Kick-off: pavement delivery robot with a drone landing pad

Pharmacies want medicines taken to patients who cannot come in. The robot drives there on the pavement. Where the patient is behind an upper window, a small drone, carried on the robot's roof, flies the last metres.

Volume is 60 a year.

Targets:
- Ground load 5 kg, in at least 8 litres of closed room. Air load 0.4 kg, packaging included, on flights of up to ten minutes.
- Walking pace, 5 km/h, for 8 hours on one charge.
- Kerb ramps of 1 in 8, driven and held. Ground clearance 60 mm.
- Parked with the drone aboard: at most 850 long, 700 wide and 800 mm high, to pass shop doors. Empty mass at most 45 kg.
- The drone takes off, returns and is held for the road without help. It collects its parcel from the robot by itself, and staff must be able to put a filled parcel in while the drone stays on its pad.
- Both loads stay locked in until handover.
- Outdoor use in rain. Customers ask for IP65.
- An emergency stop, in plain reach of a standing passer-by, cuts every drive. A stopped or flat robot can still be pushed aside by hand.

It must work with:
- the customers' inductive floor pads, 200 W, for charging overnight with no plug;
- our patient display, 11.6 inch, 260 x 164 x 11 mm, VESA 75, which faces the patient at the front.

We have what a small builder of service robots usually has: machining, sheet metal, welding and electronics assembly in house, and outside suppliers for castings, forgings, extrusions, rubber, composites, printed and moulded plastics, gears, circuit boards and finishing.

## Design

**Loads from the street**

I budget 35 kg, but my sum of the pieces comes nearer 40, so I size for 45 kg with cargo, or 441 N. A 1 in 8 ramp asks 441 x 0.124 = 55 N, which is 1.4 N m at each of four 200 mm wheels. Turning asks more. A wheel that scrubs sideways can be loaded up to its grip, 0.7 x 110 N x 0.1 m = 7.7 N m.

Steered front wheels would avoid the scrub. But at 30 degrees of lock, the inner rear corner of a 62 mm tyre swings to 185 mm from the centreline, where the chassis wall stands at about 200. I keep the chassis width and turn by driving the two sides at different speeds.

Each wheel gets a gearless hub motor of 4 N m, 12 at peak, which leaves the chassis free for the battery. At 160 rpm it runs at 6 km/h. A spring-applied brake of 6 N m sits inside each stator. One alone holds 6 / 0.1 = 60 N, barely more than the ramp asks, and all four hold 240.

There is no suspension, so I let the whole weight stand on one wheel. The hollow stainless shaft, 17 mm with a 9 mm bore, leaves its axle plug 44 mm from the tyre's middle: 441 x 44 / 444 mm³ = 44 MPa. The 55 x 3 aluminium axle tube sees about 12 MPa across its cable hole and up to 3 x 12 = 36 at the hole's edge, where 6061-T6 endures about 95.

**Getting the parcel under the drone**

The simplest store for the parcel is a pit in the roof under the drone, since the drone would only need to rise and sink. But then staff load it under four propellers, or wait until the drone has gone. I put the parcel box in the rear wall instead, where it is pushed in from behind with the drone docked. The drone must now travel from the roof to the rear wall.

A trolley on a curved track would do that, but the track has to follow a moulded shoulder that strays by about 1 %, or 6 mm over the body's length. I choose two plain axes that stand on metal: a carriage that swings 90 degrees on one pivot, and a blade that slides 90 mm along it and comes out through a 10 mm slot. The blade enters the drone's belly, where a latch holds it. So it centres, locks, raises and carries the drone.

The pivot lies 180 mm from the rear wall and 176 below the roof. With the lift up, the inner face of a gripped box passes 284 - 16 - 40 = 228 mm from the pivot. The shoulder reaches 221. That leaves 7 mm, so the rail may swing only at full lift.

The loaded drone weighs about 1.8 kg. Swung level, it asks 18 N x 0.31 m = 5.6 N m. A self-locking worm motor drives an 18-tooth pinion on a 90-tooth wheel, through a ring that slips at 2.2 N m, so the rail gives 11 N m and then yields. A small bridge with its own bearing carries the pinion's far end, so the mesh does not bend the motor shaft. The lift is a short stepper with a Tr8 x 2 screw beside a size 12 profile rail. It gives 50 N and stalls at 85, against about 21 asked.

The blade is 4 x 25 mm stainless steel. One g sideways bends it with 18 N x 175 mm over 67 mm³, or 47 MPa.

**The drone**

Four 254 mm propellers stand 370 by 316 apart. I expect about 9 N from each, twice the loaded weight in all. Two packs in series hold 14.8 V x 5 Ah = 74 Wh. Four motors at 0.1 N m and 8,000 rpm give 335 W at their shafts, so about 13 minutes before losses.

A free-standing landing would need a pad with moving bars to centre the drone. Instead a funnel of 52 x 42 mm in the belly finds the blade's tip with about 19 mm of error allowed, guided by downward cameras. Two hooks take the box by cross bars in its face. The load runs through the hooks' pivots, so the servos need not hold it. Body, arms and hooks are sintered PA12: ribs, cradles and sockets come in the same print, and 60 sets a year do not call for moulds.

**Soft shell, stiff metal**

The body turns inward to a 320 mm mouth underneath, so a formed sheet could not leave its tool. I have it rotomoulded in HDPE as one closed piece, 4 mm thick, and routed open. Dock, slot and box opening are cut together from roof and rear wall, so shrinkage does not come between them.

The metal is then set to the shell. The two braces that carry the rail stand on shims of 0.5 to 9.5 mm, in slots of 3.5 mm each way. The hinge pins have 4.5 each way. The chassis cover is formed ASA. Tray, deck, braces and carriage are laser-cut 5052, which needs no tooling at this volume.

Cargo lies in a moulded foam liner with a lid. Under the lid it is about 248 x 198 x 187 mm, or 9 litres. The sloping front is the hatch and carries the display behind tinted polycarbonate. The docked propellers overlap its path, so it too waits for the raised lift. A linear actuator opens it. I estimate that the open hatch, which hangs over a patient's hands, asks 39 N of it. A gust of 12 m/s that presses on the whole hatch, 139 mm from the hinge where the actuator has 45, adds 90 Pa x 0.134 m² x 139 / 45 = 37 N. With its quick gear the actuator would hold only 46 N unpowered, so I take the slow one, which holds 102 and opens the hatch in about 10 s. It still yields to a trapped hand: at the lower edge the dead hatch lifts with 102 x 97 / 294 = 34 N, and 6 more for its weight. Driven shut, it presses there with up to 72 N, until the contact edge in its seal sends it back.

**Power, leads and the stop**

I allow 80 W x 8 h = 640 Wh for the day, so I buy a 36 V, 20 Ah pack of 720 Wh. The charging coil lies 72 mm above the ground over the plastic floor. The aluminium tray has a slit opening there, so that it makes no closed turn round the coil.

Wheel leads run through the hollow shafts and axle tubes. Everything for the upper body passes one plug in the deck, on loops that let that body stand 200 mm higher while still connected. Two stop relays in series cut wheels, rail, lift and hatch, and a radio signal that falls silent stops a docked drone.

**Building and service**

The tray is filled first, then the chassis cover, axles and wheels go on. The rail drive is bolted to the deck, the shell is lowered over it, and the hatch is set to its seam. This upper body goes on with eight M6 screws from below, and the same screws open the robot for service. Box and drone come last.

**Check against the brief**

- Size: met, 764 x 624 x 702 mm over the propeller circles, within 850 x 700 x 800.
- Mass: met by estimate, 40 kg of the 45 allowed, though over my own budget.
- Ground load and room: met, 5 kg in 9 litres, where 8 are asked. All on the deck's 20 mm cross rib, the load bends it with 49 N x 234 mm / 8 / 30 mm³ = 48 MPa; 5052-H32 yields at 193.
- Air load and ten-minute flights: to be tested. The loaded drone may draw 74 Wh x 6 = 444 W at most, or its packs must grow.
- Speed: met, 6 km/h against 5. Eight hours: to be tested. Open brakes, computer and display alone take 20 + 25 + 8 = 53 W. If the mean passes 720 / 8 = 90 W, I need a larger pack. At 80 W, 80 Wh are spare, about one recharge of the drone.
- Ramp: met, driven with 1.4 of 4 N m a wheel and held with 240 N against 55. Clearance: met, 67 mm under the screw heads, 7 over the limit.
- Self-docking, hold on the road and collecting the parcel: to be tested. The drone lands only on its blade; set down elsewhere, it stands on four small pegs.
- Loading with the drone docked: met, the box goes in about 160 mm below the propellers.
- Locks: not shown. Spring-locked bolts enter the box by 7 mm and the hatch's tongue by 4, but what pull these printed parts bear has to be worked out. If one fails, the upper body must be unscrewed to reach its release cable.
- Display: met, 260 x 164 x 11 mm on its VESA 75 holes, facing forward.
- Charging: 720 / 200 = 3.6 h before losses. The gap is to be tested.
- IP65: missed. Rain that passes the slot's rubber lips is drained, not kept out, and the drone is vented. No lip seals round a moving blade, so I ask the buyer: will IP65 on each electrical unit do, with only the drone's air-cooled rotor motors left open? The power board and the drone's boards would then need sealed cases, and units not bought as sealed, such as the lift motor and the servos, sealed types.
- Stop: missed. It cuts every drive on the robot, but a flying drone's only once it is back on its blade, and it is not in plain reach. It sits behind a rear flap 132 mm above the ground. Public streets need a red button higher up. Clear of propellers and hatch, the shell stays below the 0.6 m usual for a hand-worked stop, so the button must stand on a short post at a front corner, outside both their paths and in series with the flap's. How its foot holds on 4 mm of polyethylene when people lean on it, and how the post keeps a finger's room from the moving edge of the hatch, has to be worked out. Cut in the air, the drone would drop on people, so I ask the buyer: may the stop call it home instead?
- Pushing by hand: a reserve battery opens the brakes for a minute. To be tested.

The slot has no guard against fingers. The slip ring limits the force there but does not remove the hazard. The rail must stop and reverse when the blade, or the box that passes 7 mm over the shoulder, touches a hand, whichever way it swings. What feels the touch has to be worked out, as the worm's friction hides a light one from the motor's current; that the lips do not trip it has to be tested.

Still missing from the model that follows, and holding up its release:
- the rail's stop when blade or box touches a hand, and the red button
- the pull that the locks' printed parts bear
- the buyer's answers on IP65 and on the stop in flight.

design.py (build123d, millimetres) builds the pieces and their assembly, and ends with product, the parts list, where each made piece names the folder of its shop programs. Its other words: bodies: what moves as one, the first standing still; joins: how the copies of a body hold; joints: a tree, each at 0 in the pose drawn; stops: copies that meet at the end of a range; loops: pins that close a linkage; couples: gears, screws, belts and cables; rolls: how it runs on the floor; cables: drawn only; order: each copy with the way it comes from, and how far; show: about six seconds of the product at work; along: threaded on before the wire is fixed; bends: pressed aside as the other moves; carries: the load of its use; yearly: how many are made in a year; spec: the ratings, loads, sizes and flows of such a product; drives: what moves each axis; tools: tool points with their payload; unit: two parts of one bought reducer or screw. Part 1 of 5:

FILE: design.py
"""A four-wheeled medicine delivery robot with a solar drone docked on a rail. +x is its right, +y its front."""
import math
from functools import cache

from build123d import *


LOW = (Align.CENTER, Align.CENTER, Align.MIN)
HIGH = (Align.CENTER, Align.CENTER, Align.MAX)
SIDES = (-1, 1)
BEND = 3.5  # a cable's bend radius, in diameters
BARB = 0.9  # of a snap leg


def polar(radius, angle):
    return radius * math.cos(math.radians(angle)), radius * math.sin(math.radians(angle))


def ring(radius, count, start=0):
    return [polar(radius, start + 360 * k / count) for k in range(count)]


def slot(d, play):
    """A hole drawn out by so much each way, as a rounded rectangle."""
    return d + 2 * play, d, d / 2 - 0.01


def grid(a, b, at=(0, 0)):
    """The four corners of an a by b pattern."""
    return [(at[0] + sa * a / 2, at[1] + sb * b / 2) for sa in SIDES for sb in SIDES]


# Wheels and axles
TYRE_D, TYRE_W = 200, 62
TRACK, WHEELBASE = 524, 480
AXLE_Y, AXLE_Z = WHEELBASE / 2, TYRE_D / 2
TUBE_D, TUBE_L = 55, 416
TUBE_WALL = 3

# Shell
SHELL_W, SHELL_L, SHELL_R = 468, 608, 135
SHELL_Z, ROOF_Z = 193, 632
SHOULDER_R, BROW_R = 75, 210
BEVEL, BEVEL_R = 33, 8
SHELL_WALL = 4
SHELL_GAP, SPIGOT_L = 2, 3  # metal keeps off the wall's unmoulded inside, and the covers' spigots end within its thinnest
REAR_Y, FRONT_Y = -SHELL_L / 2, SHELL_L / 2
MOUTH_W, MOUTH_L, MOUTH_R = 320, 490, 75  # opening in the underside
SHELL_SCREWS = grid(340, 100) + grid(340, 300)
SHELL_SCREW_HOLE = 8  # for a flanged insert
ACCESS_D = 12  # in the tub, under each of these screws
FASCIA_SHEET, FASCIA_WALL = 3, 2.5  # before and after forming
SEAM_Z, SEAM_TILT, SEAM_GAP = 403, 53, 2  # the plane that parts the fascia from the shell
HATCH_MOUTH = [(135, 21, 75), (212, 127, 200), (188, 261, 42)]  # half of the opening in that plane; it leaves a moulded land 21 wide, which takes the seal and sheds the rain
ROOF_GROOVE_Y, ROOF_GROOVE_X, ROOF_GROOVE_R, ROOF_GROOVE_W, ROOF_GROOVE_DEPTH = 122, 152, 8, 1.5, 2.7  # across the roof behind the seam; its depth counts from the roof's top
SLOT_W, SLOT_END_Z = 10, 427
PORT_X, PORT_Z, PORT_W, PORT_H, PORT_T = 56, 341, 66, 60, 9  # test port in the front wall
PORT_HOLE = (54, 48, 8)
PORT_SCREWS = [(-19, -15), (19, -15)]
PATCH_Y, PATCH_W, PATCH_L = 96, 62, 34  # antenna cover on the roof
PATCH_HOLE, PATCH_SCREWS = (54, 26, 6), [(-21, -7), (21, -7)]
PATCH_BOSS_D, PATCH_BOSS_L = 5, 6  # the cover's bosses reach into cups of the antenna's flange

# Dock, pocket and box
DOCK_Y, DOCK_W, DOCK_L, DOCK_R, DOCK_T = -139, 300, 164, 55, 2
DOCK_SCREWS = [(sx * 123, DOCK_Y + sy * 48) for sx in (-1, 1) for sy in (-1, 1)]
WELL = (164, 84, 10)  # the dock's well under the drone
TROUGH_L, TROUGH_DRAIN_L = 54, 12  # the floor of each trough in the dock is open at the rear, over the drain pan
DOCK_BOSS_D, DOCK_BOSS_HOLE = 10, 12  # the dock stands through the roof on the braces
DOCK_GROOVE_GAP, DOCK_GROOVE_W, DOCK_GROOVE_DEPTH = 11, 3, 1  # in the roof, round the dock
ROOF_PAD_X = 108
BOX_Z, BOX_W, BOX_H, BOX_R = 441, 148, 82, 17
BOX_DEPTH, LID_T, LID_LIP, LID_PLAY = 40, 3, 4.5, 0.3  # the lid slides in grooves and lies on a lip all round
CATCH_X, CATCH_W, CATCH_L, CATCH_T, CATCH_BARB, CATCH_SLIT = 50, 12, 18, 1.5, 0.8, 0.8  # two tongues keep it from sliding out
BOX_LEAD, BOX_LEAD_L = 6, 12  # top and bottom taper toward the lid
FLARE_W, FLARE_END, FLARE_Z = 52, -23, -8  # the blade's channel opens to a funnel on the lid's side
POCKET_PLAY, POCKET_WALL, POCKET_RIM, POCKET_PROUD = 0.6, 2, 5, 1
POCKET_HOLE = tuple(size + k * (POCKET_PLAY + POCKET_WALL + 0.2) for size, k in ((BOX_W, 2), (BOX_H, 2), (BOX_R, 1)))
POCKET_GAP, POCKET_RIM_END_R = 45, 2.2  # the break in the rim where the rail comes in
GRIP_X, GRIP_SLOT_W, GRIP_SLOT_L = 62.5, 5, 50
GRIP_Y, GRIP_SLOT_DEPTH, GRIP_CHAMFER = 5, 10.5, 0.8  # a hook and its bar lie off the slot's middle

# Locks of box and hatch
LOCK, LOCK_FLANGE, LOCK_SCREWS = (18, 18, 32), (22, 30, 2), [(-7, -17), (7, -17)]
LOCK_BOLT_D, LOCK_REACH, LOCK_STROKE, LOCK_EYE_D = 6, 10, 8, 7
BOX_LOCK_X, BOX_LOCK_Z = 30, -29
HATCH_LOCK_X, HATCH_LOCK_AT, BRACKET_T, TONGUE_T, TONGUE_GAP = 90, (42, -21), 4, 6, 2  # up the seam and square to it
HATCH_EYE, LOCK_SLOT = slot(8, 4), slot(3.4, 3)  # the eye is long up the seam; the lock is set square to it, with the hatch shut
RELEASE_KNOBS = {"Box lock": (62, -94), "Hatch lock": (152, 100)}  # under the deck: a cable from each draws a bolt back by hand

# Chassis tub
TUB_W, TUB_L, TUB_R = 407, 550, 116
TUB_Z, TUB_TOP = 69, 156
TUB_EDGE_R, TUB_DRAFT = 30, 1.5
TUB_SHEET, TUB_WALL = 4, 2.7  # before and after forming
TUBE_PLAY, LIP_PLAY = 2.5, 1.5  # the formed tub strays by 0.5 % and shrinks in the cold: its length keeps off the axle tubes, and its rim off the band's lip
TUBE_HOLE = slot(TUBE_D + 1, TUBE_PLAY - 0.5)
SENSOR_Z, SENSOR_D = 132, 30
SENSOR_HOLE = 24
FLAP_X, FLAP_W, FLAP_H, FLAP_R = -55, 50, 42, 10
TUB_SCREWS = [(x, y) for x in (-100, 100) for y in (-190, -70, 115)]
SPEAKER_AT = (146, -85)
SPEAKER_HOLES = [SPEAKER_AT] + [(SPEAKER_AT[0] + 9 * math.cos(k * math.pi / 3), SPEAKER_AT[1] + 9 * math.sin(k * math.pi / 3)) for k in range(6)]
DRAIN_AT, DRAIN_D, DRAIN_TOP, DRAIN_WALL = (30, -206.5), 10, 164, 1.5  # leads what rain passes the slot's lips out through the floor
DRAIN_HOLE = DRAIN_D + 0.4
WEEP_HOLES = [(0, s * 222) for s in SIDES]

FLAP_T, FLAP_GAP = 2, 0.4
FLAP_NOTCH, FLAP_NOTCH_AT = (5, 9, 2), (14, 6)
FLAP_UNDERCUT, FLAP_NOTCH_DEPTH = 2, 3.2
FLAP_PINS, FLAP_PIN_D, FLAP_PIN_L = [(-19, 14), (19, 14)], 5, 42
BAY_T, BAY_DEPTH, BAY_SWITCH, BAY_SOCKET, BAY_MAIN_SWITCH = 2, 7.5, (0, 7), (17.5, 2.5), (-17.5, 2.5)  # behind the flap
BUTTON_H, STOP_TRAVEL = 2.3, 2.5  # 16 mm panel push button

# Lamp band
DECK_Z, DECK_T = 190, 3
BAND_Z, BAND_TOP, BAND_NECK, BAND_WALL = 171, 186, 6, 10
BAND_LUG_T = 4
BAND_FOOT = TUB_TOP + 2.2  # on the squeezed rim seal
LAMP_Z, LAMP_H, LAMP_DEPTH = 175, 8, 6
LAMP_PLAY, LENS_PLAY, LENS_REBATE = 0.2, 0.6, LAMP_DEPTH + 0.3  # a lens's sheet strays by 0.35 in thickness, so it lies in a higher rebate, which clear sealant fills
TAIL_ANGLES = (37, 85)  # round the corner
HEAD_LAMP_W = 174
BAND_SIDE_SCREWS, BAND_END_SCREWS = [(s * (TUB_W / 2 - 16), 100) for s in SIDES], [(s * 40, TUB_L / 2 - 16) for s in SIDES]
BAND_SCREWS = BAND_SIDE_SCREWS + BAND_END_SCREWS
BAND_HOLE = 3.6  # ISO 273 coarse
BAND_SLOT = slot(BAND_HOLE, 0.4)  # the end holes place the printed band, and slots at its sides take up its width

# Hub motor: z runs outward from the tyre's middle
TYRE_BORE, FLANGE_D = 170, 174
TREAD_DROP, TYRE_SHOULDER_R = 1.5, 7
SIPES, SIPE_W, SIPE_DEPTH, SIPE_FROM = 40, 1.4, 1.6, 10
BOSS_Z, BOSS_D, BOSS_FOOT_D = -42, 78, 90
WEB_Z, WEB_D = -36, 160
FLANGE_Z = (-31, -28)
DIMPLE_R, DIMPLE = 63, (18, 7, 3.49)
DIMPLE_DEPTH = 1.5
BOSS_RING_D, BOSS_RING_W, BOSS_DOTS, BOSS_DOT_D, BOSS_MARK_DEPTH = 48, 1.5, ring(32, 8), 5, 0.6
DISC_Z, DISC_T = 33, 2
LONG_RECESS, LONG_DEPTH = (33, 112), 8
SQUARE_RECESS, SQUARE_DEPTH, SQUARE_X = (31, 33), 4, 40
DRUM_END, DRUM_BORE, DRUM_STEP_D, WEB_T = 25, 156, 151, 4.5
DRUM_WELL = (162, -24, 12)  # keys the tyre
SEAL_D, SEAL_W = 30, 7  # rotary shaft seal 17 x 30 x 7
INNER_BEARING, INNER_BEARING_Z = (17, 35, 10), -34  # 6003
OUTER_BEARING, OUTER_BEARING_Z = (15, 32, 9), 9  # 6002
SEAT_FIT = 0.02  # the outer rings turn under their load and are pressed in
DRUM_BOSS_D, DRUM_BOSS_Z, DRUM_RIBS = 50, -23, 6
COVER_Z, COVER_FACE, COVER_DISH_Z, COVER_DISH_D = 19, 29, 23, 144
COVER_RING, COVER_RING_Z, COVER_MOAT_Z = (68, 92), 27, 22  # takes the disc screws in blind holes
SPIGOT_PLAY, BOND_PLAY, END_FLOAT = 0.15, 0.12, 0.2
COVER_BOSS_D, COVER_FLATS = 42, 38  # the flats turn the brake disc
COVER_GROOVE = (152.8, 21, 23.65)  # for an O-ring 150 x 2
COVER_SCREW_R, COVER_SCREW_COUNT = 81.5, 6
STATOR_D, STATOR_BORE, STACK_Z, STACK, WINDING, TEETH = 143, 112, -9, 16, 7, 36
STATOR_SLOT, COIL_W = (10, 5.5), 9.8
AIR_GAP, MAGNET_T, MAGNETS, ROTOR_Z, ROTOR_L = 0.7, 3, 40, -10, 18
CARRIER_Z, CARRIER_FACE, CARRIER_END, CARRIER_HUB_D, CARRIER_LIP_D = -11, -1, 5, 32, 115
CARRIER_HOLE_R, CARRIER_HOLE_D = 38, 28
BRAKE_D, BRAKE_BORE, BRAKE_L, BRAKE_SCREW_R = 86, 46, 18, 39
READER_SCREWS = [(-32, 0), (-44, 0)]
SHAFT_END, SHAFT_BORE, SHAFT_BORE_END, COLLAR_D, SEAT_D = -84, 9, -13.5, 22, 18
SHAFT_FLAT, SHAFT_FLAT_Z = 7, (-81, -57)
KEY_W, KEY_L, KEY_DEPTH, KEY_Z = 6, 14, 3.5, -3  # DIN 6885 A 6 x 6
LEAD_D, LEAD_Z, LEAD_SLOT_W, LEAD_SLOT_Z = 5, -14.5, 8, (-23.5, -11.5)  # 14 loose cores
HUB_PLUG, SHEATH_D = (12, 24), 6.5  # they end in a plug on the shaft's tail, and run on in a sheath
PLUG_FACE, PLUG_NOSE_D, PLUG_END = -44, 40, -88
SET_SCREW_Z = (-62, -76)
PLUG_HOLES, PLUG_HOLE_D, PLUG_HOLE_DEPTH = [polar(16.5, a) for a in range(150, 391, 60)], 10, 32  # for lightness
TUBE_LEAD_X, TUBE_LEAD_D, TUBE_LEAD_RISE = 131, 14, 80

# Frame
TRAY_T, TRAY_X, TRAY_Y, TRAY_FLANGE_X = 3, 117, 205, 142
TRAY_LUG = (60, 40, 8)  # under each shell screw
CLINCH_HOLES = {4: 5.4, 5: 6.4}
TRAY_Z = TUB_Z + TUB_WALL
FLOOR_Z = TRAY_Z + TRAY_T
EAR_Y, EAR_Z = 260, (129, 150)
SADDLE_L, SADDLE_W, SADDLE_Z, SADDLE_FOOT = 30, 44, 147, 18
SADDLE_SCREW_X = (TRAY_X - 23, TRAY_X - 7)
NUT_BAR_W, NUT_BAR_T, NUT_BAR_BEVEL, NUT_BAR_SINK, NUT_BAR_KEEPER = 15, 10, 3, 7.4, (-SADDLE_L / 2, 0)
SADDLE_SIDE_SCREWS = [(-13, 139), (13, 139)]
TRAY_WINDOW, TRAY_WINDOWS = (34, 70, 12), [(-104, 132), (104, 132)]
DECK_WINDOW, DECK_WINDOW_Y = (150, 112, 20), -168
PAN_FLANGE, PAN_SIDE, PAN_FALL, PAN_T, SPOUT_D = 7, 4, 12, 1.2, 10
PAN_SCREWS, PAN_LUG, PAN_LUG_T = grid(168, 60, (0, DECK_WINDOW_Y)), (16, 12, 4), 2.5
DECK_PLUG, DECK_PLUG_Y, DECK_PLUG_Z = (76, 22, 4), -70, (160, 205)
BATTERY, BATTERY_Y = (200, 140, 76), 28
BATTERY_PAD, BATTERY_PAD_X, BATTERY_LIFT = (16, 120, 3), 88, 2
STRAP_W, STRAP_T, STRAP_FOOT, STRAP_SINK = 80, 2.5, 20, 2
STRAP_WINDOWS = (48, 104, 10), (48, 44, 10)  # in its top; in its sides
STRAP_SCREWS = grid(56, BATTERY[1] + 28, (0, BATTERY_Y))
COIL, COIL_Y, COIL_D, COIL_FLANGE = (132, 132, 14), -135, 116, 3.5
COIL_HOLE_D, COIL_SLIT_W = 140, 90  # the tray keeps off the coil and makes no closed turn round it
COIL_SCREWS = grid(114, 114, (0, COIL_Y))
BOARD, BOARD_Y, BOARD_POST = (208, 76, 2.4), 163, 8
BOARD_HOLES = grid(BOARD[0] - 10, BOARD[1] - 10)
BOARD_PLUGS = {"battery": (-84, -6), "12 V": (-80, 22), "stop": (-46, 31), "transmitter": (-74, 32), "signals": (40, 31), "rear left": (32, -14), "front left": (48, -14), "front right": (64, -14), "rear right": (80, -14), "24 V": (96, -14)}
UNIT_EAR = 6  # from a cased unit's end to its screw
CONTROLLER, CONTROLLER_Y, UNIT_Z = (60, 54, 22), 163, 130
CONVERTER, CONVERTER_Y = (60, 62, 28), 40
COMPUTER = (70, 120, 34)
RELEASE, RELEASE_AT = (64, 34, 24), (90, -130)  # opens the brakes from a battery of its own
LINER_W, LINER_L, LINER_H, LINER_R, LINER_WALL, LINER_Y = 286, 236, 217, 40, 15, 104
LINER_LEDGE, LID_TAB_Y = 7, 70

# Roof braces and rail drive
BRACE_X, BRACE_T, BRACE_FOOT_X, BRACE_TOP_X = 90, 3, 145, 135
BRACE_FOOT_Y, BRACE_TOP_Y = (-195, -60), (-200, 85)
BRACE_SCREWS = [(132, -182), (132, -73)]
# The moulded shell strays by 1 %, so the metal is set to it: shims of 0.5 to 9.5 bring the braces to its roof, slots in their feet to its rear wall, and slots at the hinges the hatch to its seam.
SHIM, SHIM_T, FOOT_SLOT, HINGE_SLOT = (49, 22, 3), 5, slot(5.5, 3.5), slot(5.2, 4.5)
BRACE_Z = SHELL_Z + SHIM_T
STANDOFF, BOX_REACH = 178, 2  # from the pivot to the dock's face; the lift at which the skids meet the box
PIVOT_Y, PIVOT_Z = REAR_Y + STANDOFF + BOX_REACH, ROOF_Z + DOCK_T - STANDOFF
MODULE, GEAR_TEETH, PINION_TEETH, BACKLASH = 1.5, 90, 18, 0.1
GEAR_X, GEAR_W, GEAR_HOLE_R, GEAR_HOLE_D, INDEX_R, INDEX_D = -84, 8, 38, 19, 55, 13
PINION_Z = PIVOT_Z - MODULE * (GEAR_TEETH + PINION_TEETH) / 2
PINION_X, PINION_HUB_D, PINION_HUB_L, PINION_W, PINION_BORE = -91.5, 18, 7, 9.5, 9.5
WORM_SHAFT_D, SLIP_L, SLIP_Z, SLIP_GRIP = 8, 12, 0.8, 0.03  # a tolerance ring drives the pinion and slips if the rail meets a hand; its corrugated strip, which presses on with 550 N, is drawn solid
WORM_BOX_T, WORM_SHAFT_L = 33, 15  # the shaft stands out of both faces of the gearbox: its tail rests on the anvil while the pinion is pressed on
WORM_SCREWS = [(PIVOT_Y + s * 15, PINION_Z + z) for s in SIDES for z in (13, -35)]
PINION_BEARING, PINION_SHOULDER = (15, 24, 5), (17.5, 1)  # 6802
BRIDGE, BRIDGE_Y, BRIDGE_T, BRIDGE_STEP_Y, BRIDGE_HOLE = (44, 59, 8), -13.5, 22, -19, 21
BRIDGE_DOWELS, DOWEL = [(s * 15, -25) for s in SIDES], (4, 12)
DIAMOND_D, DIAMOND_L, DIAMOND_LAND, DIAMOND_W, DIAMOND_HOLE = 6, 2.5, 1.2, 5, 6.03  # the round dowel places the bridge; the second pin only keeps it from turning, and its head is relieved toward the first
DOWEL_SEAT, DOWEL_HOLE, SUNK_HOLE = 3.98, 4.03, (4.2, 9)
RAIL_SWING, INDEX_ANGLE = 90, -45
LIMIT_SWITCHES = [(PIVOT_Y + y, PIVOT_Z + z) for y, z in (polar(INDEX_R, INDEX_ANGLE), polar(INDEX_R, INDEX_ANGLE + RAIL_SWING))]
CLIP_H, CABLE_CLIPS, HARNESS_CLIP = 10, [(PIVOT_Y + 28, 440), (-68, 405)], (10, 608)
HUB_D, HUB_L, HUB_SPIGOT_D, HUB_SPIGOT_L, HUB_BORE, HUB_SCREW_R = 55, 57, 35.95, 3, 28, 23
HUB_WAIST_D, HUB_WAIST_L, HUB_FIT = 37, 26, 0.015
GEAR_BORE = 36
PIVOT_D, AXLE_THREAD, AXLE_SPIGOT_D, AXLE_SPIGOT_L, AXLE_WASHER = 20, 18, 10, 2.5, (6.4, 18, 1.6)
DRIVER, DRIVER_Z = (70, 84, 22), 275
TRANSMITTER, TRANSMITTER_AT = (40, 28, 12), (-170, 445)

# Carriage and blade: y and z from the pivot
CARRIAGE_X, CARRIAGE_T = GEAR_X + GEAR_W + HUB_L, 4
LIFT = 90
GUIDE_Y, GUIDE_Z, GUIDE_L, GUIDE_PITCH = -31, -40, 150, 25  # size 12 profile rail
GUIDE_SCREWS = [(GUIDE_Y, GUIDE_Z + GUIDE_PITCH * (k + 0.5)) for k in range(GUIDE_L // GUIDE_PITCH)]
SLIDER_Z, SLIDER_L, SLIDER_THREAD = -11.5, 45.4, 3.5
SLIDER_STEEL_L = 32.4  # the block between its plastic end caps
SLIDER_SCREWS = grid(20, 20, (GUIDE_Y, SLIDER_Z))
LIFT_STOPS = [(GUIDE_Y - 10, SLIDER_Z - SLIDER_L / 2 - 3.5), (GUIDE_Y - 10, SLIDER_Z + SLIDER_L / 2 + LIFT + 3.5)]
LIFT_SENSOR = (GUIDE_Y - 10, SLIDER_Z + SLIDER_STEEL_L / 2 + LIFT - 3)  # sees the slider's steel block at the top, where the drone is clear at any swing
SCREW_X, STEPPER_Z, TAB_Z = 29, -56, -42
STEPPER_L, SCREW_L = 23, 150  # a short NEMA 17, which stalls at 85 N if the lift meets a hand
STEPPER_PLUG_Z = STEPPER_Z - STEPPER_L + 5.5
STEPPER_SCREWS = grid(31, 31, (SCREW_X, GUIDE_Y))  # NEMA 17
NUT_SCREWS = [(SCREW_X + x, GUIDE_Y + y) for x, y in ring(8, 4, 45)]
BLADE_T, BLADE_W, BLADE_Y, BLADE_R = 4, 25, DOCK_Y - PIVOT_Y, 11
RAIL_T, RAIL_GAP, RAIL_DEPTH, LIP_T = 4, 6, 20, 1
RAIL_TOP_SCREWS, RAIL_FOOT_SCREW = [(-172, 615), (-156, 615)], (-255, 474)
RAIL_SLOT = slot(4.5, 2)  # level in the dock, upright in the pocket

# Hatch
HINGE, HATCH_SWING, WASHER_T = (88, 603), 60, 1
NECK_X, NECK_W, NECK_R, NECK_ANGLES = BRACE_X + BRACE_T + WASHER_T + 0.2, 11.6, (62, 80), (-67, 21)
ACTUATOR_X, ACTUATOR_FOOT, ACTUATOR_EYE = 79, (39, 490), (190, 530)  # with the hatch shut the rod has stroke left, wherever the hinge pins are set
ACTUATOR_TUBE_END, ACTUATOR_ROD_L = 139, 125  # from the foot's eye; from the rod's eye
BRACE_WAIST = (62, 481)  # the corner of the brace's front edge, ahead of the actuator's foot
FRAME_Z, GASKET_T = (3, 7), 3
SEAL_SPAN, SEAL_H, SEAL_SEAT_Z = (2, 9), 7, 5  # from the edge of the shell's opening; free height; the rebate in the frame
FRAME_RIM_SPAN, FRAME_RIM_H = (-1, 20), 3
DISPLAY, DISPLAY_Y, DISPLAY_Z, VESA = (260, 164, 11), 141, 14, 75
DISPLAY_PLATE, DISPLAY_PLATE_Y, DISPLAY_PLATE_T, DISPLAY_RIBS, BEAM_X = (300, 102, 8), 147, 4, (152, 188), 141
PLATE_SCREWS, PLATE_SLOT = grid(2 * BEAM_X, 62, (0, 139)), slot(4.5, 0.5)  # the slots take up the printed plate's and frame's length
EYE_Y = 238

# Drone: z from its belly
BELLY_Z, SKID_H = 650, 16
ROTOR_X, ROTOR_Y = 185, 158
ARM_ANGLE, ARM_REACH = math.degrees(math.atan2(ROTOR_Y, ROTOR_X)), math.hypot(ROTOR_X, ROTOR_Y)
ROOT_R, ROOT_W, ROOT_RISE, TIP_W, TIP_Z = 163, 38, 7, 23, (12.5, 25)
WAIST_R = (110, 128)  # at the sides; at the ends
DRONE_H, DRONE_SEAM, DRONE_CHAMFER, BELLY_FLAT_R = 38, 21, 3, 94
DRONE_WALL = 1.8
TENON_L, TENON_W, TENON_Z, TENON_SCREWS = 22, 29, (13, 27), [(-12, -9.5), (-12, 9.5)]
SEAM_GROOVE = (0.8, 0.4)  # width and depth, along body and arms
VENTS = [(s * y, 6.5) for s in SIDES for y in (4.5, 8.5, 12.5)]
HEAD_D = 25
ARM_SCREW_Z = 9
CAP_L, CAP_W, CAP_END = 50, 15.4, 8
CAP_LEG_X, CAP_CATCH, CAP_HOLE_L = -12, 6.5, 24
MOTOR_SEAT_Z, MOTOR_BASE_T, MOTOR_SCREW_Z, ROTOR_MOTOR_SCREWS = 20.5, 3.5, 23.5, ring(8, 4, 45)  # M3 on a circle of 16
MOTOR_SCREW_HOLE = (3.4, 6.72)  # ISO 273 medium, sunk for ISO 10642
BELL_D, BELL_Z, NECK_D, NECK_Z = 28, (6.5, 16.5), 17, 4  # a motor that lifts the load is 3 wider than the arm's head and hangs in the open air under it
PROP_HUB_D, PROP_HUB_Z, PROP_Z = 25, (-6.5, -0.5), -3.5
PROP_CAMBER = 0.06
PROP_R = 127
PROP_SECTIONS = [(10, 10, 20, 3.8), (28, 17, 24, 3), (45, 21, 17, 2.4), (80, 17, 11, 1.8), (110, 13.5, 8, 1.4), (PROP_R, 11, 7, 1.3)]  # radius, chord, pitch angle, thickness
PROP_BORE, PROP_SCREWS = 4, ring(6, 2)
PROP_ANGLES = (-7, 66, 6, 54)
RIM, RIM_Z, RIM_W = (274, 234, 30), (40, 52), 9
PANEL_Z, PANEL_T, CELLS, CELL_GAP = 49, 2, (7, 10), 1.8
RIM_SCREWS = grid(152, 130)
EYES, EYES_Y, EYES_Z = (58, 13, 2), 77, 19
SKID_X, SKID_L, SKID_W, SKID_T, SKID_SCREW_Y = 70, 58, 5, 1.5, 14
SOCKET_Z, SOCKET_PLAY, FUNNEL, FUNNEL_Z = 44, 0.2, (52, 42, 4), 14
LATCH_Y, LATCH_D, LATCH_X, LATCH_SWING = BLADE_W / 2 + 0.4, 10, (-6.5, 9.5), 120
HOOK_Z, HOOK_T, HOOK_R, HOOK_ANGLES, HOOK_SWING = 8, 3, (28.2, 32), (183, 220), 71
HOOK_RAMP, HOOK_TIP = 12, 1.2  # degrees of the ramp that lifts the bar, and the point's thickness
JOURNAL_D, JOURNAL_L = 8, 4.5
HORN, HORN_T = (9.4, 4.4, 2.1), 2
PEG_STATIONS = [(0, 31.8, 5, 9), (-8.5, 26.9, 4.4, 6.4), (-SKID_H, 21.6, 4.4, 6.2), (-19.5, 21.6, 4.4, 6.2), (-24, 20.3, 2.6, 3.4)]  # z, y, width and length; raked round the hook's sweep
PEG_TENON, PEG_TENON_L, PEG_RIB_H = (5, 6, 1), 5, 7
PEG_SCREWS = grid(2 * GRIP_X, 65.6)
BAR_D, BAR_DEPTH, BOX_WALL = 3, 2.5, 1.6
PACK, PACK_Y, PACK_PLAY, PACK_PAD, PACK_PAD_X = (94, 41, 26), 44.5, 0.5, (40, 16, 10), 14
LANDING_AT, SKID_LEAD_Y = (-64, -50), 7
FLIGHT_X, FLIGHT_Z = -31, 29
FLIGHT_SCREWS = grid(30.5, 30.5, (FLIGHT_X, 0))
DRONE_MODULE, MODULE_X = (22, 30, 6), 72  # solar charger and radio
FLIGHT_SWITCH, FLIGHT_SWITCH_AT = (22, 16, 14), (63, -49.5)
BLADE_SENSOR, BLADE_SENSOR_AT = (6.5, 18), (-6, 32)  # 0.3 to 0.7 from the blade, of an assured 1.6
BLADE_CAMERA, BLADE_CAMERA_Y, BLADE_CAMERA_LEAD = (8, 8, 12), 34, (-43, 20.3)  # looks down through a gripped box's channel
VISION, VISION_X, VISION_SLOT, VISION_SLOTS = (44, 66, 7), -42, (22, 7, 3), [(-36, s * 22.5) for s in SIDES]  # on the drone's back, in the shade of the panel
SKY_ANTENNA = (20, 6, 4)  # under the rear left arm's cap, clear of the solar cells


def facing(at, z, x=None):
    """A plane at a point whose normal is z."""
    return Plane(origin=at, z_dir=z, x_dir=x or ((0, 1, 0) if abs(z[0]) > 0.9 else (1, 0, 0)))


def rear_plane(y=REAR_Y, z=BOX_Z, x=0):
    return facing((x, y, z), (0, -1, 0))


def front_plane(y=FRONT_Y, z=PORT_Z):
    return facing((PORT_X, y, z), (0, 1, 0), (-1, 0, 0))


def places(plane, points, flipped=False):
    """Points of a plane as places; flipped ones look the other way."""
    return [plane.location * Pos(*point) * Rot(180 * flipped, 0, 0) for point in points]


def block(x, y, z, mode=Mode.ADD):
    """A box between two values on each axis."""
    with Locations((min(x), min(y), min(z))):
        Box(abs(x[1] - x[0]), abs(y[1] - y[0]), abs(z[1] - z[0]), align=Align.MIN, mode=mode)


def pad(plane, size, height, at=((0, 0),), mode=Mode.ADD):
    """Extrudes circles (size is a diameter) or rounded rectangles (width, height, radius) from a plane."""
    with BuildSketch(plane, mode=Mode.PRIVATE) as outline:
        with Locations(*at):
            RectangleRounded(*size) if isinstance(size, tuple) else Circle(size / 2)
    extrude(outline.sketch, amount=height, dir=plane.z_dir, mode=mode)


def cut(plane, size, height, at=((0, 0),)):
    pad(plane, size, height, at, Mode.SUBTRACT)


def level(z):
    return Plane.XY.offset(z)


def outline(plane, corners):
    """A polygon on a plane; a third number in a corner is its radius."""
    with BuildSketch(plane, mode=Mode.PRIVATE) as shape:
        with BuildLine():
            Polyline(*[c[:2] for c in corners], close=True)
        make_face()
        for u, v, *radius in corners:
            if radius:
                fillet(shape.vertices().sort_by_distance((u, v, 0))[0], radius[0])
    return shape.sketch


def prism(plane, corners, height, mode=Mode.ADD):
    extrude(outline(plane, corners), amount=height, dir=plane.z_dir, mode=mode)


def turned(profile, mode=Mode.ADD):
    """Revolves (diameter, z) corners about Z."""
    revolve(outline(Plane.XZ, [(d / 2, *rest) for d, *rest in profile]), Axis.Z, mode=mode)


def groove(d, start, end):
    turned([(d, start), (d + 20, start), (d + 20, end), (d, end)], Mode.SUBTRACT)


def grown(size, by):
    return size[0] + 2 * by, size[1] + 2 * by, size[2] + by


def across(x):
    """The plane at x whose sketch axes are y and z."""
    return Plane.YZ.offset(x)


def bent(plane, corners, thickness, width, mode=Mode.ADD):
    """Sheet along a centre line of square corners, bent at a radius of one thickness."""
    points = [Vector(c) for c in corners]
    lefts = [(b - a).normalized().rotate(Axis.Z, 90) * (thickness / 2) for a, b in zip(points, points[1:])]
    flanks = []
    for side in SIDES:
        flank = [tuple(points[0] + lefts[0] * side)[:2]]
        for point, before, after in zip(points[1:], lefts, lefts[1:]):
            inside = before.cross(after).Z * side > 0
            flank.append((*tuple(point + (before + after) * side)[:2], thickness if inside else 2 * thickness))
        flanks.append(flank + [tuple(points[-1] + lefts[-1] * side)[:2]])
    prism(plane, flanks[0] + flanks[1][::-1], width, mode)


def sector(plane, radii, angles, height, at=(0, 0), mode=Mode.ADD):
    with BuildSketch(plane, mode=Mode.PRIVATE) as shape:
        with BuildLine():
            inner, outer = [CenterArc(at, r, angles[0], angles[1] - angles[0]) for r in radii]
            Line(inner @ 0, outer @ 0)
            Line(inner @ 1, outer @ 1)
        make_face()
    extrude(shape.sketch, amount=height, dir=plane.z_dir, mode=mode)


def tapered(first, second, mode=Mode.ADD):
    """A straight loft between two (plane, rounded rectangle) sections."""
    sections = []
    for plane, size in (first, second):
        with BuildSketch(plane, mode=Mode.PRIVATE) as section:
            RectangleRounded(*size)
        sections.append(section.sketch)
    loft(sections, ruled=True, mode=mode)


def snap_leg(plane, reach, catch, width, thickness, ramp=0):
    """A springy leg along the plane's y, its outer face at x = reach; its barb begins at y = catch, square or with a ramp that lets it be pried out."""
    tip = catch + ramp + 3.5
    prism(plane.offset(-width / 2), [(reach - thickness, 0), (reach, 0), (reach, catch), (reach + BARB, catch + ramp), (reach + BARB, catch + ramp + 0.8), (reach - 0.2, tip), (reach - thickness, tip)], width)


def gear_outline(plane, teeth, start):
    """Involute teeth of 20 degrees; the middle of one tooth lies at the angle start."""
    pitch = MODULE * teeth / 2
    base, root, tip = pitch * math.cos(math.radians(20)), pitch - 1.25 * MODULE, pitch + MODULE
    involute = lambda r: math.tan(math.acos(base / r)) - math.acos(base / r)
    half = lambda r: math.degrees((math.pi * MODULE / 2 - BACKLASH) / (2 * pitch) + involute(pitch) - involute(r))
    radii = (max(base, root), pitch, tip)
    with BuildSketch(plane, mode=Mode.PRIVATE) as shape:
        with BuildLine():
            for k in range(teeth):
                middle = start + 360 * k / teeth
                for side in SIDES:
                    ThreePointArc(*[polar(r, middle + side * half(r)) for r in radii])
                    if root < base:
                        Line(polar(root, middle + side * half(base)), polar(base, middle + side * half(base)))
                Line(polar(tip, middle - half(tip)), polar(tip, middle + half(tip)))
                Line(polar(root, middle + half(radii[0])), polar(root, middle + 360 / teeth - half(radii[0])))
        make_face()
    return shape.sketch


# ---------------------------------------------------------------- standard parts

CAP_HEADS = {2: (3.8, 1.5), 2.5: (4.5, 2), 3: (5.5, 2.5), 4: (7, 3), 5: (8.5, 4), 6: (10, 5)}
BUTTON_HEADS = {3: (5.7, 1.65, 2), 4: (7.6, 2.2, 2.5), 5: (9.5, 2.75, 3), 6: (10.5, 3.3, 4)}


def socket(z, flats, depth):
    with BuildSketch(level(z), mode=Mode.PRIVATE) as hexagon:
        RegularPolygon(flats / 2, 6, major_radius=False)
    extrude(hexagon.sketch, amount=-depth, mode=Mode.SUBTRACT)


def shank(d, length):
    return [(0, -length), (0.78 * d, -length), (d, 0.12 * d - length)]


@cache
def cap_screw(d, length):
    """ISO 4762"""
    head, flats = CAP_HEADS[d]
    with BuildPart() as screw:
        turned(shank(d, length) + [(d, 0), (head, 0), (head, 0.9 * d), (0.91 * head, d), (0, d)])
        socket(d, flats, 0.55 * d)
    return screw.part


@cache
def button_screw(d, length):
    """ISO 7380"""
    head, high, flats = BUTTON_HEADS[d]
    with BuildPart() as screw:
        turned(shank(d, length) + [(d, 0), (head, 0), (head, 0.15 * high), (0.85 * head, 0.6 * high), (1.3 * flats, high), (0, high)])
        socket(high, flats, 0.6 * high)
    return screw.part


@cache
def sunk_screw(d, length):
    """ISO 10642"""
    with BuildPart() as screw:
        turned(shank(d, length) + [(d, -0.62 * d), (2.24 * d, 0), (0, 0)])
        socket(0, {3: 2, 4: 2.5}[d], 0.43 * d)
    return screw.part


@cache
def set_screw(d, length):
    """ISO 4026"""
    with BuildPart() as screw:
        turned([(0, -length), (0.7 * d, -length), (d, 0.15 * d - length), (d, 0), (0, 0)])
        socket(0, d / 2, 0.5 * d)
    return screw.part


@cache
def tapping_screw(d, length):
    with BuildPart() as screw:
        turned([(0, -length), (0.2 * d, -length), (d, 0.8 * d - length), (d, 0), (1.9 * d, 0), (1.9 * d, 0.48 * d), (1.25 * d, 0.83 * d), (0, 0.83 * d)])
        for size in ((d, 0.25 * d, 0.1), (0.25 * d, d, 0.1)):
            cut(level(d), size, -0.6 * d)
    return screw.part


@cache
def shoulder_screw(length):
    """ISO 7379, shoulder 6, thread M5; the origin is at the shoulder's foot."""
    with BuildPart() as screw:
        turned(shank(5, 9.5) + [(5, 0), (5.97, 0), (5.97, length), (10, length), (10, length + 4.5), (0, length + 4.5)])
        socket(length + 4.5, 3, 2.5)
    return screw.part


@cache
def sleeve(bore, outside, length):
    with BuildPart() as part:
        turned([(bore, 0), (outside, 0), (outside, length), (bore, length)])
    return part.part


@cache
def rod(d, length):
    with BuildPart() as part:
        pad(Plane.XY, d, length)
    return part.part


@cache
def nut(d, flats, height, z=0):
    with BuildPart() as part:
        with BuildSketch(level(z)):
            RegularPolygon(flats / 2, 6, major_radius=False)
            Circle(d / 2, mode=Mode.SUBTRACT)
        extrude(amount=height)
    return part.part


@cache
def lock_nut(d):
    """ISO 10511"""
    flats, steel, height = {3: (5.5, 2.4, 4), 4: (7, 3.2, 5), 5: (8, 4.7, 6.2)}[d]
    with BuildPart() as part:
        add(nut(d, flats, steel))
        turned([(d, steel), (0.94 * flats, steel), (0.8 * flats, height), (d, height)])
    return part.part


@cache
def flange_nut():
    """DIN 6923 M5, serrated"""
    with BuildPart() as part:
        add(nut(5, 8, 5))
        turned([(5, 0), (11.8, 0), (11.8, 1), (7.8, 1.8), (5, 1.8)])
    return part.part


@cache
def insert(d, length):
    with BuildPart() as part:
        turned([(d, 0), (d + 1, 0), (d + 1, -length), (d, -length)])
    return part.part


@cache
def clinch_nut(d):
    shank_d, body = CLINCH_HOLES[d], {4: 7.9, 5: 8.7}[d]
    with BuildPart() as part:
        turned([(d, -0.9), (shank_d, -0.9), (shank_d, 0), (body, 0), (body, 2), (d, 2)])
    return part.part


@cache
def flanged_insert():
    with BuildPart() as part:
        turned([(6, -3.8), (SHELL_SCREW_HOLE, -3.8), (SHELL_SCREW_HOLE, 0), (18, 0), (18, 1.5), (9, 1.5), (9, 4), (6, 4)])
    return part.part


@cache
def hole_plug():
    with BuildPart() as plug:
        turned([(0, -1.2), (ACCESS_D + 1, -1.2), (ACCESS_D + 3, 0), (ACCESS_D, 0), (ACCESS_D, TUB_WALL + 0.6), (ACCESS_D + 1, TUB_WALL + 0.6), (ACCESS_D - 1, TUB_WALL + 3), (8, TUB_WALL + 3), (8, 0), (0, 0)])
    return plug.part


def inner_ring(size):
    return sleeve(size[0], size[0] + 0.32 * (size[1] - size[0]), size[2])


def outer_ring(size):
    """With its balls and seals."""
    return sleeve(size[0] + 0.32 * (size[1] - size[0]) + 0.2, size[1], size[2])


@cache
def circlip(groove, outside, thickness):
    """DIN 471"""
    with BuildPart() as clip:
        sector(Plane.XY, (groove / 2, outside / 2), (-78, 258), thickness)
    return clip.part


def ears(size):
    return [(s * (size[0] / 2 + UNIT_EAR), 0) for s in SIDES]


@cache
def cased_unit(size, fins=0):
    """Electronics in a sealed case on a cooling plate, with a keyed socket strip on two sides."""
    length, width, height = size
    with BuildPart() as unit:
        pad(Plane.XY, (length + 4 * UNIT_EAR, width, 4), 2)
        pad(Plane.XY, (length, width, 4), height)
        cut(Plane.XY, 4.5, 2, ears(size))
        pad(level(5), (length - 8, width + 8, 1), 12)
        if fins:
            cut(level(height), (length + 2, 3, 0.5), -4, [(0, (k - (fins - 1) / 2) * 7) for k in range(fins)])
    return unit.part


@cache
def brick(length, width, height, radius=1.5):
    with BuildPart() as part:
        pad(Plane.XY, (length, width, radius), height)
    return part.part


# ---------------------------------------------------------------- shell and covers

SEAM = facing((0, FRONT_Y, SEAM_Z), (0, math.sin(math.radians(SEAM_TILT)), math.cos(math.radians(SEAM_TILT))), (-1, 0, 0))
DOCK_PLAN = (DOCK_W, DOCK_L, DOCK_R)


@cache
def shell_skin(inset=0):
    """The body's outer shape, or the room inside a wall of that thickness."""
    half, roof, brow = SHELL_W / 2 - inset, ROOF_Z - inset, BROW_R - inset
    brow_y, brow_z, core = FRONT_Y - BROW_R, ROOF_Z - BROW_R, 40
    with BuildPart() as skin:
        pad(level(SHELL_Z + inset), grown((SHELL_W, SHELL_L, SHELL_R), -inset), roof - SHELL_Z - inset)
        fillet(skin.edges().group_by(Axis.Z)[-1], SHOULDER_R - inset)
        chamfer(skin.edges().group_by(Axis.Z)[0], BEVEL - inset * (2 - math.sqrt(2)))
        fillet([e for e in skin.edges() if e.bounding_box().max.Z < SHELL_Z + BEVEL + 2 * SHELL_WALL], BEVEL_R - inset)
        prism(Plane.YZ.offset(-SHELL_W), [(brow_y + core, brow_z), (SHELL_L, brow_z), (SHELL_L, 2 * ROOF_Z), (brow_y, 2 * ROOF_Z), (brow_y, brow_z + core)], 2 * SHELL_W, Mode.SUBTRACT)
        sections = []
        for angle in range(0, 91, 9):  # over the brow the corner radius runs from the plan's to the shoulder's
            c, s = polar(1, angle)
            corner, root = SHELL_R + (SHOULDER_R - SHELL_R) * s * s - inset, core / (c + s)
            sections.append(outline(facing((0, brow_y, brow_z), (0, -s, c)), [(-half, root), (half, root), (half, brow, corner), (-half, brow, corner)]))
        loft(sections)
    return skin.part


@cache
def shell_body(inset=0):
    """As moulded: shut at the seam by a flat face."""
    with BuildPart() as body:
        add(shell_skin(inset))
        split(bisect_by=SEAM.offset(-inset), keep=Keep.BOTTOM)
    return body.part


def hatch_mouth(plane, by=0):
    """The opening under the hatch, grown by so much."""
    with BuildSketch(plane, mode=Mode.PRIVATE) as shape:
        add(outline(Plane.XY, HATCH_MOUTH + [(-x, *rest) for x, *rest in HATCH_MOUTH[::-1]]))
        if by:
            offset(amount=by)
    return shape.sketch


def mouth_band(z, span, height, mode=Mode.ADD):
    """A band round that opening, between two distances from its edge, in the hatch's coordinates."""
    with BuildPart(mode=Mode.PRIVATE) as band:
        extrude(hatch_mouth(level(z), span[1]), amount=height, dir=(0, 0, 1))
        extrude(hatch_mouth(level(z), span[0]), amount=height, dir=(0, 0, 1), mode=Mode.SUBTRACT)
    add(band.part, mode=mode)


@cache
def make_shell():
    groove_z, bend_x, bend_y = ROOF_Z - ROOF_GROOVE_DEPTH, ROOF_GROOVE_X - ROOF_GROOVE_R, ROOF_GROOVE_Y - ROOF_GROOVE_R
    with BuildPart() as shell:
        add(shell_body())
        add(shell_body(SHELL_WALL), mode=Mode.SUBTRACT)
        extrude(hatch_mouth(SEAM.offset(1)), amount=-SHELL_WALL - 2, dir=SEAM.z_dir, mode=Mode.SUBTRACT)
        with BuildSketch(level(groove_z), mode=Mode.PRIVATE) as roof_groove:
            with BuildLine(mode=Mode.PRIVATE) as middle:
                Line((-bend_x, ROOF_GROOVE_Y), (bend_x, ROOF_GROOVE_Y))
                for side in SIDES:
                    CenterArc((side * bend_x, bend_y), ROOF_GROOVE_R, 90, -side * 90)
            SlotArc(middle.wire(), ROOF_GROOVE_W)
        extrude(roof_groove.sketch, amount=ROOF_GROOVE_DEPTH, dir=(0, 0, 1), mode=Mode.SUBTRACT)
        cut(level(SHELL_Z - 1), (MOUTH_W, MOUTH_L, MOUTH_R), SHELL_WALL + 2)
        cut(level(SHELL_Z - 1), SHELL_SCREW_HOLE, SHELL_WALL + 2, SHELL_SCREWS)
        cut(level(ROOF_Z + 1), WELL, -SHELL_WALL - 2, [(0, DOCK_Y)])
        cut(level(ROOF_Z + 1), DOCK_BOSS_HOLE, -SHELL_WALL - 2, DOCK_SCREWS)
        with BuildPart(mode=Mode.SUBTRACT):
            pad(level(ROOF_Z - DOCK_GROOVE_DEPTH), grown(DOCK_PLAN, DOCK_GROOVE_GAP + DOCK_GROOVE_W), 2, [(0, DOCK_Y)])
            cut(level(ROOF_Z - DOCK_GROOVE_DEPTH), grown(DOCK_PLAN, DOCK_GROOVE_GAP), 2, [(0, DOCK_Y)])
        cut(level(ROOF_Z + 1), PATCH_HOLE, -SHELL_WALL - 2, [(0, PATCH_Y)])
        cut(rear_plane(REAR_Y - 1), POCKET_HOLE, -SHELL_WALL - 2)
        cut(front_plane(FRONT_Y + 1), PORT_HOLE, -SHELL_WALL - 2)
        block((-SLOT_W / 2, SLOT_W / 2), (REAR_Y - 1, DOCK_Y), (BOX_Z, ROOF_Z + 1), Mode.SUBTRACT)
    return shell.part


@cache
def make_fascia():
    """Built on its rim: z is square to the seam."""
    with BuildPart() as fascia:
        add(SEAM.to_local_coords(shell_skin()))
        add(SEAM.to_local_coords(shell_skin(FASCIA_WALL)), mode=Mode.SUBTRACT)
        split(bisect_by=level(SEAM_GAP), keep=Keep.TOP)
    return fascia.part


@cache
def tub_skin(inset=0, top=TUB_TOP):
    lean = math.tan(math.radians(TUB_DRAFT))
    with BuildPart() as skin:
        with BuildSketch(level(top)):
            RectangleRounded(*grown((TUB_W, TUB_L, TUB_R), (top - TUB_TOP) * lean - inset))
        extrude(amount=TUB_Z + inset - top, taper=TUB_DRAFT)
        fillet(skin.edges().group_by(Axis.Z)[0], TUB_EDGE_R - inset)
    return skin.part

def tub_wall(way, z=SENSOR_Z, along=0):
    """The plane of the tub's outer face at height z: way is the level direction it looks in."""
    reach = (TUB_W if way[0] else TUB_L) / 2 - (TUB_TOP - z) * math.tan(math.radians(TUB_DRAFT))
    return facing((way[0] * reach - way[1] * along, way[1] * reach + way[0] * along, z), (*way, 0), (-way[1], way[0], 0))


SENSOR_WAYS = [(0, -1), (1, 0), (0, 1), (-1, 0)]
FLAP_PLANE = tub_wall((0, -1), along=FLAP_X)


@cache
def make_tub():
    with BuildPart() as tub:
        add(tub_skin())
        add(tub_skin(TUB_WALL, TUB_TOP + 1), mode=Mode.SUBTRACT)
        for side in SIDES:
            cut(across(side * (TUB_W / 2 - TUB_R + 6)), TUBE_HOLE, side * TUB_R, [(s * AXLE_Y, AXLE_Z) for s in SIDES])
        for way in SENSOR_WAYS:
            cut(tub_wall(way).offset(3), SENSOR_HOLE, -8)
        cut(FLAP_PLANE.offset(3), (FLAP_W, FLAP_H, FLAP_R), -8)
        cut(level(TUB_Z - 1), 4.5, TUB_WALL + 2, TUB_SCREWS + SPEAKER_HOLES + WEEP_HOLES)
        cut(level(TUB_Z - 1), DRAIN_HOLE, TUB_WALL + 2, [DRAIN_AT])
        cut(level(TUB_Z - 1), ACCESS_D, TUB_WALL + 3, SHELL_SCREWS)
    return tub.part


@cache
def make_drain_pipe():
    """Stands on the tub's floor; the pan's spout drops into its funnel as the upper body goes on."""
    bore, top = DRAIN_D - 2 * DRAIN_WALL, DRAIN_TOP - TRAY_Z
    with BuildPart() as pipe:
        pad(Plane.XY, (2 * DRAIN_D, DRAIN_D + 0.2, 2), 4)
        turned([(0, -TUB_WALL - 1), (DRAIN_D, -TUB_WALL - 1), (DRAIN_D, top - 14), (2 * DRAIN_D + 2, top - 4), (2 * DRAIN_D + 2, top), (0, top)])
        turned([(0, -TUB_WALL - 1), (bore, -TUB_WALL - 1), (bore, top - 13.5), (bore + DRAIN_D + 2, top - 3.5), (bore + DRAIN_D + 2, top), (0, top)], Mode.SUBTRACT)
    return pipe.part


TUB_PLAN = (TUB_W, TUB_L, TUB_R)
TUB_CORNER = (TUB_W / 2 - TUB_R, TUB_L / 2 - TUB_R)
LAMP_R = TUB_R - 0.7
LAMP_Y = TUB_CORNER[1] + LAMP_R


@cache
def rim_seal():
    with BuildPart() as seal:
        pad(Plane.XY, grown(TUB_PLAN, -0.1), GASKET_T)
        cut(Plane.XY, grown(TUB_PLAN, -TUB_WALL), GASKET_T)
    return seal.part


@cache
def band_half():
    with BuildPart() as band:
        pad(level(BAND_FOOT), grown(TUB_PLAN, -TUB_WALL - LIP_PLAY), -6)  # lip inside the tub
        cut(level(BAND_FOOT), grown(TUB_PLAN, -TUB_WALL - LIP_PLAY - 2), -6)
        block((-TUB_W, TUB_W), (AXLE_Y - 20, TUB_L), (0, BAND_FOOT), Mode.SUBTRACT)
        pad(level(BAND_FOOT), TUB_PLAN, 1)
        tapered((level(BAND_FOOT + 1), TUB_PLAN), (level(BAND_FOOT + 1 + BAND_NECK), grown(TUB_PLAN, -BAND_NECK)))
        pad(level(BAND_FOOT), grown(TUB_PLAN, -BAND_NECK), DECK_Z - BAND_FOOT)
        with BuildPart():
            pad(level(BAND_Z), grown(TUB_PLAN, -1), BAND_TOP - BAND_Z)
            chamfer(edges().group_by(Axis.Z)[0] + edges().group_by(Axis.Z)[-1], 2)
        cut(level(TUB_TOP), grown(TUB_PLAN, -BAND_WALL), DECK_Z - TUB_TOP)
        pad(level(DECK_Z), (15, 15, 3), -BAND_LUG_T, BAND_SCREWS)
        cut(level(DECK_Z), BAND_HOLE, -BAND_LUG_T, BAND_END_SCREWS)
        cut(level(DECK_Z), BAND_SLOT, -BAND_LUG_T, BAND_SIDE_SCREWS)
        split(bisect_by=Plane.XZ.offset(-0.15), keep=Keep.BOTTOM)
    return band.part


@cache
def make_front_band():
    with BuildPart() as band:
        add(band_half())
        block((-HEAD_LAMP_W / 2 - 0.2, HEAD_LAMP_W / 2 + 0.2), (TUB_L / 2 - BAND_WALL - 1, TUB_L), (LAMP_Z, LAMP_Z + LAMP_H + LAMP_PLAY), Mode.SUBTRACT)
        block((-HEAD_LAMP_W / 2 - 0.2, HEAD_LAMP_W / 2 + 0.2), (LAMP_Y - LENS_REBATE, TUB_L), (LAMP_Z, LAMP_Z + LAMP_H + LENS_PLAY), Mode.SUBTRACT)
    return band.part


@cache
def make_rear_band():
    with BuildPart() as band:
        add(band_half())
        for side in SIDES:
            angles = sorted(90 + side * (a - 90) for a in TAIL_ANGLES)
            for inner, play in ((TUB_R - BAND_WALL - 1, LAMP_PLAY), (LAMP_R - LENS_REBATE, LENS_PLAY)):
                sector(level(LAMP_Z), (inner, TUB_R + 1), (angles[0] - 0.1, angles[1] + 0.1), LAMP_H + play, (side * TUB_CORNER[0], TUB_CORNER[1]), Mode.SUBTRACT)
    return band.part


def lamp_arc(radii):
    with BuildPart() as part:
        sweep_angle = TAIL_ANGLES[1] - TAIL_ANGLES[0]
        sector(Plane.XY, radii, (-sweep_angle / 2, sweep_angle / 2), LAMP_H)
    return part.part


@cache
def make_tail_lens():
    return lamp_arc((LAMP_R - LAMP_DEPTH, LAMP_R))


@cache
def tail_strip():
    return lamp_arc((LAMP_R - LAMP_DEPTH - 3, LAMP_R - LAMP_DEPTH))


@cache
def make_head_lens():
    return brick(HEAD_LAMP_W, LAMP_DEPTH, LAMP_H, 1)


WALL_LEAN = Plane.XY.rotated((TUB_DRAFT, 0, 0))  # the tub's outer face, seen from a level hole in it


@cache
def make_sensor_bezel():
    with BuildPart() as bezel:
        pad(WALL_LEAN, SENSOR_D, 1.2)
        chamfer(bezel.edges().filter_by(GeomType.CIRCLE).sort_by(Axis.Z)[-1], 0.5)
        turned([(0, 0.5), (SENSOR_HOLE - 0.4, 0.5), (SENSOR_HOLE - 0.4, -9.5), (SENSOR_HOLE - 1.4, -10), (0, -10)])
        turned([(0, 2), (22, 2), (22, 0), (20.2, -0.5), (20.2, -8.5), (14, -8.5), (14, -10), (0, -10)], Mode.SUBTRACT)
    return bezel.part


@cache
def range_camera():
    with BuildPart() as camera:
        turned([(0, -12), (8, -12), (8, -8.5), (20, -8.5), (20, -0.6), (16, 0.5), (9, 1.1), (0, 1.3)])
    return camera.part


BAY_FACE = level(-BAY_DEPTH)
BAY_TUBE, BAY_CLEAR = (AXLE_Z - SENSOR_Z, FLAP_PLANE.origin.Y + AXLE_Y), TUBE_D + 2 * TUBE_PLAY
FLAP_MAGNET_Z = BUTTON_H + 2 - BAY_DEPTH


@cache
def make_service_bay():
    """A closed cup behind the flap, in the frame of the tub's wall: z points out."""
    opening, inner_face = (FLAP_W, FLAP_H, FLAP_R), WALL_LEAN.offset(-TUB_WALL)
    with BuildPart() as bay:
        pad(BAY_FACE.offset(-BAY_T), (FLAP_W + 8, FLAP_H + 4, FLAP_R), BAY_DEPTH + BAY_T)
        split(bisect_by=inner_face, keep=Keep.BOTTOM)
        with BuildPart(mode=Mode.SUBTRACT):
            pad(BAY_FACE, opening, BAY_DEPTH)
            cut(across(-FLAP_W), BAY_CLEAR + 2.4, 2 * FLAP_W, [BAY_TUBE])
        pad(BAY_FACE, FLAP_PIN_D + 3.5, BAY_DEPTH - FLAP_PIN_L - STOP_TRAVEL - BAY_T, FLAP_PINS)
        cut(Plane.XY, FLAP_PIN_D + 0.6, -FLAP_PIN_L - STOP_TRAVEL - 0.6, FLAP_PINS)
        cut(BAY_FACE, 16.3, -BAY_T, [BAY_SWITCH])
        cut(BAY_FACE, (4.2, 9.6, 1.5), -BAY_T, [BAY_SOCKET, BAY_MAIN_SWITCH])
        cut(across(-FLAP_W), BAY_CLEAR, 2 * FLAP_W, [BAY_TUBE])
    return bay.part


@cache
def make_flap():
    """Rides on the stop button: a push stops the robot, a pull uncovers the main switch and the service socket."""
    undercut, hollow = (FLAP_NOTCH[0] + FLAP_UNDERCUT, *FLAP_NOTCH[1:]), [(FLAP_NOTCH_AT[0] + FLAP_UNDERCUT / 2, FLAP_NOTCH_AT[1])]
    with BuildPart() as flap:
        pad(WALL_LEAN, grown((FLAP_W, FLAP_H, FLAP_R), -FLAP_GAP), -FLAP_T)
        pad(WALL_LEAN, grown(undercut, 1.1), -FLAP_NOTCH_DEPTH - 1.1, hollow)
        cut(WALL_LEAN, FLAP_NOTCH, -FLAP_NOTCH_DEPTH, [FLAP_NOTCH_AT])  # a nail goes in here and hooks under the skin
        cut(WALL_LEAN.offset(-FLAP_NOTCH_DEPTH), undercut, FLAP_NOTCH_DEPTH - 1.3, hollow)
        cut(across(-FLAP_W), BAY_CLEAR + 3.2, 2 * FLAP_W, [(BAY_TUBE[0], BAY_TUBE[1] + STOP_TRAVEL)])
        pad(level(-1), FLAP_PIN_D, 1 - FLAP_PIN_L, FLAP_PINS)
        pad(level(-1), 9, FLAP_MAGNET_Z + 1, [BAY_SWITCH])
        cut(level(FLAP_MAGNET_Z), 5.1, 2, [BAY_SWITCH])
    return flap.part


@cache
def stop_switch():
    with BuildPart() as switch:
        turned([(0, -26), (14, -26), (14, -15), (16, -15), (16, 0), (18, 0), (18, 1.2), (16.4, 2), (12.2, 2), (12.2, -0.6 - STOP_TRAVEL), (0, -0.6 - STOP_TRAVEL)])
        for x, y in grid(7, 6):
            block((x - 0.25, x + 0.25), (y - 1.4, y + 1.4), (-33, -26))  # solder tabs of its two contacts
    return switch.part


@cache
def stop_button():
    with BuildPart() as button:
        turned([(0, -0.5), (12, -0.5), (12, BUTTON_H, 0.25), (0, BUTTON_H)])
    return button.part


@cache
def service_socket():
    with BuildPart() as part:
        pad(Plane.XY, (4, 9.4, 1.4), -BAY_T)
        pad(level(-BAY_T), (7, 12, 1), -8)
        cut(Plane.XY, (2.6, 8.4, 1.2), -6.2)  # USB type C
    return part.part


@cache
def main_switch():
    """Switched on; pushed past off it opens the brakes. Its lever is drawn as one with its case"""
    with BuildPart() as part:
        pad(Plane.XY, (4, 9.4, 1.4), -BAY_T)
        pad(level(-BAY_T), (7, 12, 1), -8)
        pad(Plane.XY, (3, 3, 0.4), 2, [(0, 2)])
    return part.part


@cache
def speaker():
    with BuildPart() as part:
        turned([(35, 0), (40, 0), (40, 2.5), (24, 4), (18, 5.5), (0, 5.5), (0, 2), (35, 1)])
    return part.part


@cache
def make_test_port():
    """On the front wall: z points out."""
    with BuildPart() as port:
        pad(Plane.XY, (PORT_W, PORT_H, 10), PORT_T)
        fillet(port.edges().group_by(Axis.Z)[-1], 3)
        pad(Plane.XY, grown(PORT_HOLE, -0.3), -SPIGOT_L)
        cut(level(-SHELL_WALL), grown(PORT_HOLE, -2.3), SHELL_WALL + PORT_T - 2)
        pad(level(PORT_T - 1), 8, 1 - PORT_T - SPIGOT_L, PORT_SCREWS)
        cut(level(-SHELL_WALL), 2.3, 10.5, PORT_SCREWS)
        cut(level(PORT_T), (36, 8, 2), -3, [(0, 9)])
    return port.part


@cache
def test_unit():
    with BuildPart() as unit:
        pad(Plane.XY, (PORT_W + 4, PORT_H + 4, 6), -2)
        pad(Plane.XY, (44, 30, 3), -36, [(0, 9)])
        pad(Plane.XY, (42, 14, 2), SHELL_WALL + PORT_T - 2.3, [(0, 9)])
        cut(level(12), (36, 8, 2), -40, [(0, 9)])
        cut(Plane.XY, 3.2, -2, PORT_SCREWS)
    return unit.part


@cache
def make_antenna_cover():
    """On the roof, at the middle of its window."""
    fall = lambda y: math.sqrt(BROW_R ** 2 - max(y + PATCH_Y - FRONT_Y + BROW_R, 0) ** 2) - BROW_R
    steps = [PATCH_L * k / 4 - PATCH_L / 2 for k in range(5)]
    with BuildPart() as cover:
        prism(across(-PATCH_W), [(y, fall(y)) for y in steps] + [(PATCH_L / 2, 0.6), (0, 1.4), (-PATCH_L / 2, 1.4)], 2 * PATCH_W)
        pad(level(-5), (PATCH_W, PATCH_L, 8), 10, mode=Mode.INTERSECT)
        pad(level(0.3), grown(PATCH_HOLE, -0.3), -SPIGOT_L - 0.3)
        pad(Plane.XY, PATCH_BOSS_D, -PATCH_BOSS_L, PATCH_SCREWS)
        cut(level(0.6), 1.7, -PATCH_BOSS_L - 1, PATCH_SCREWS)
    return cover.part
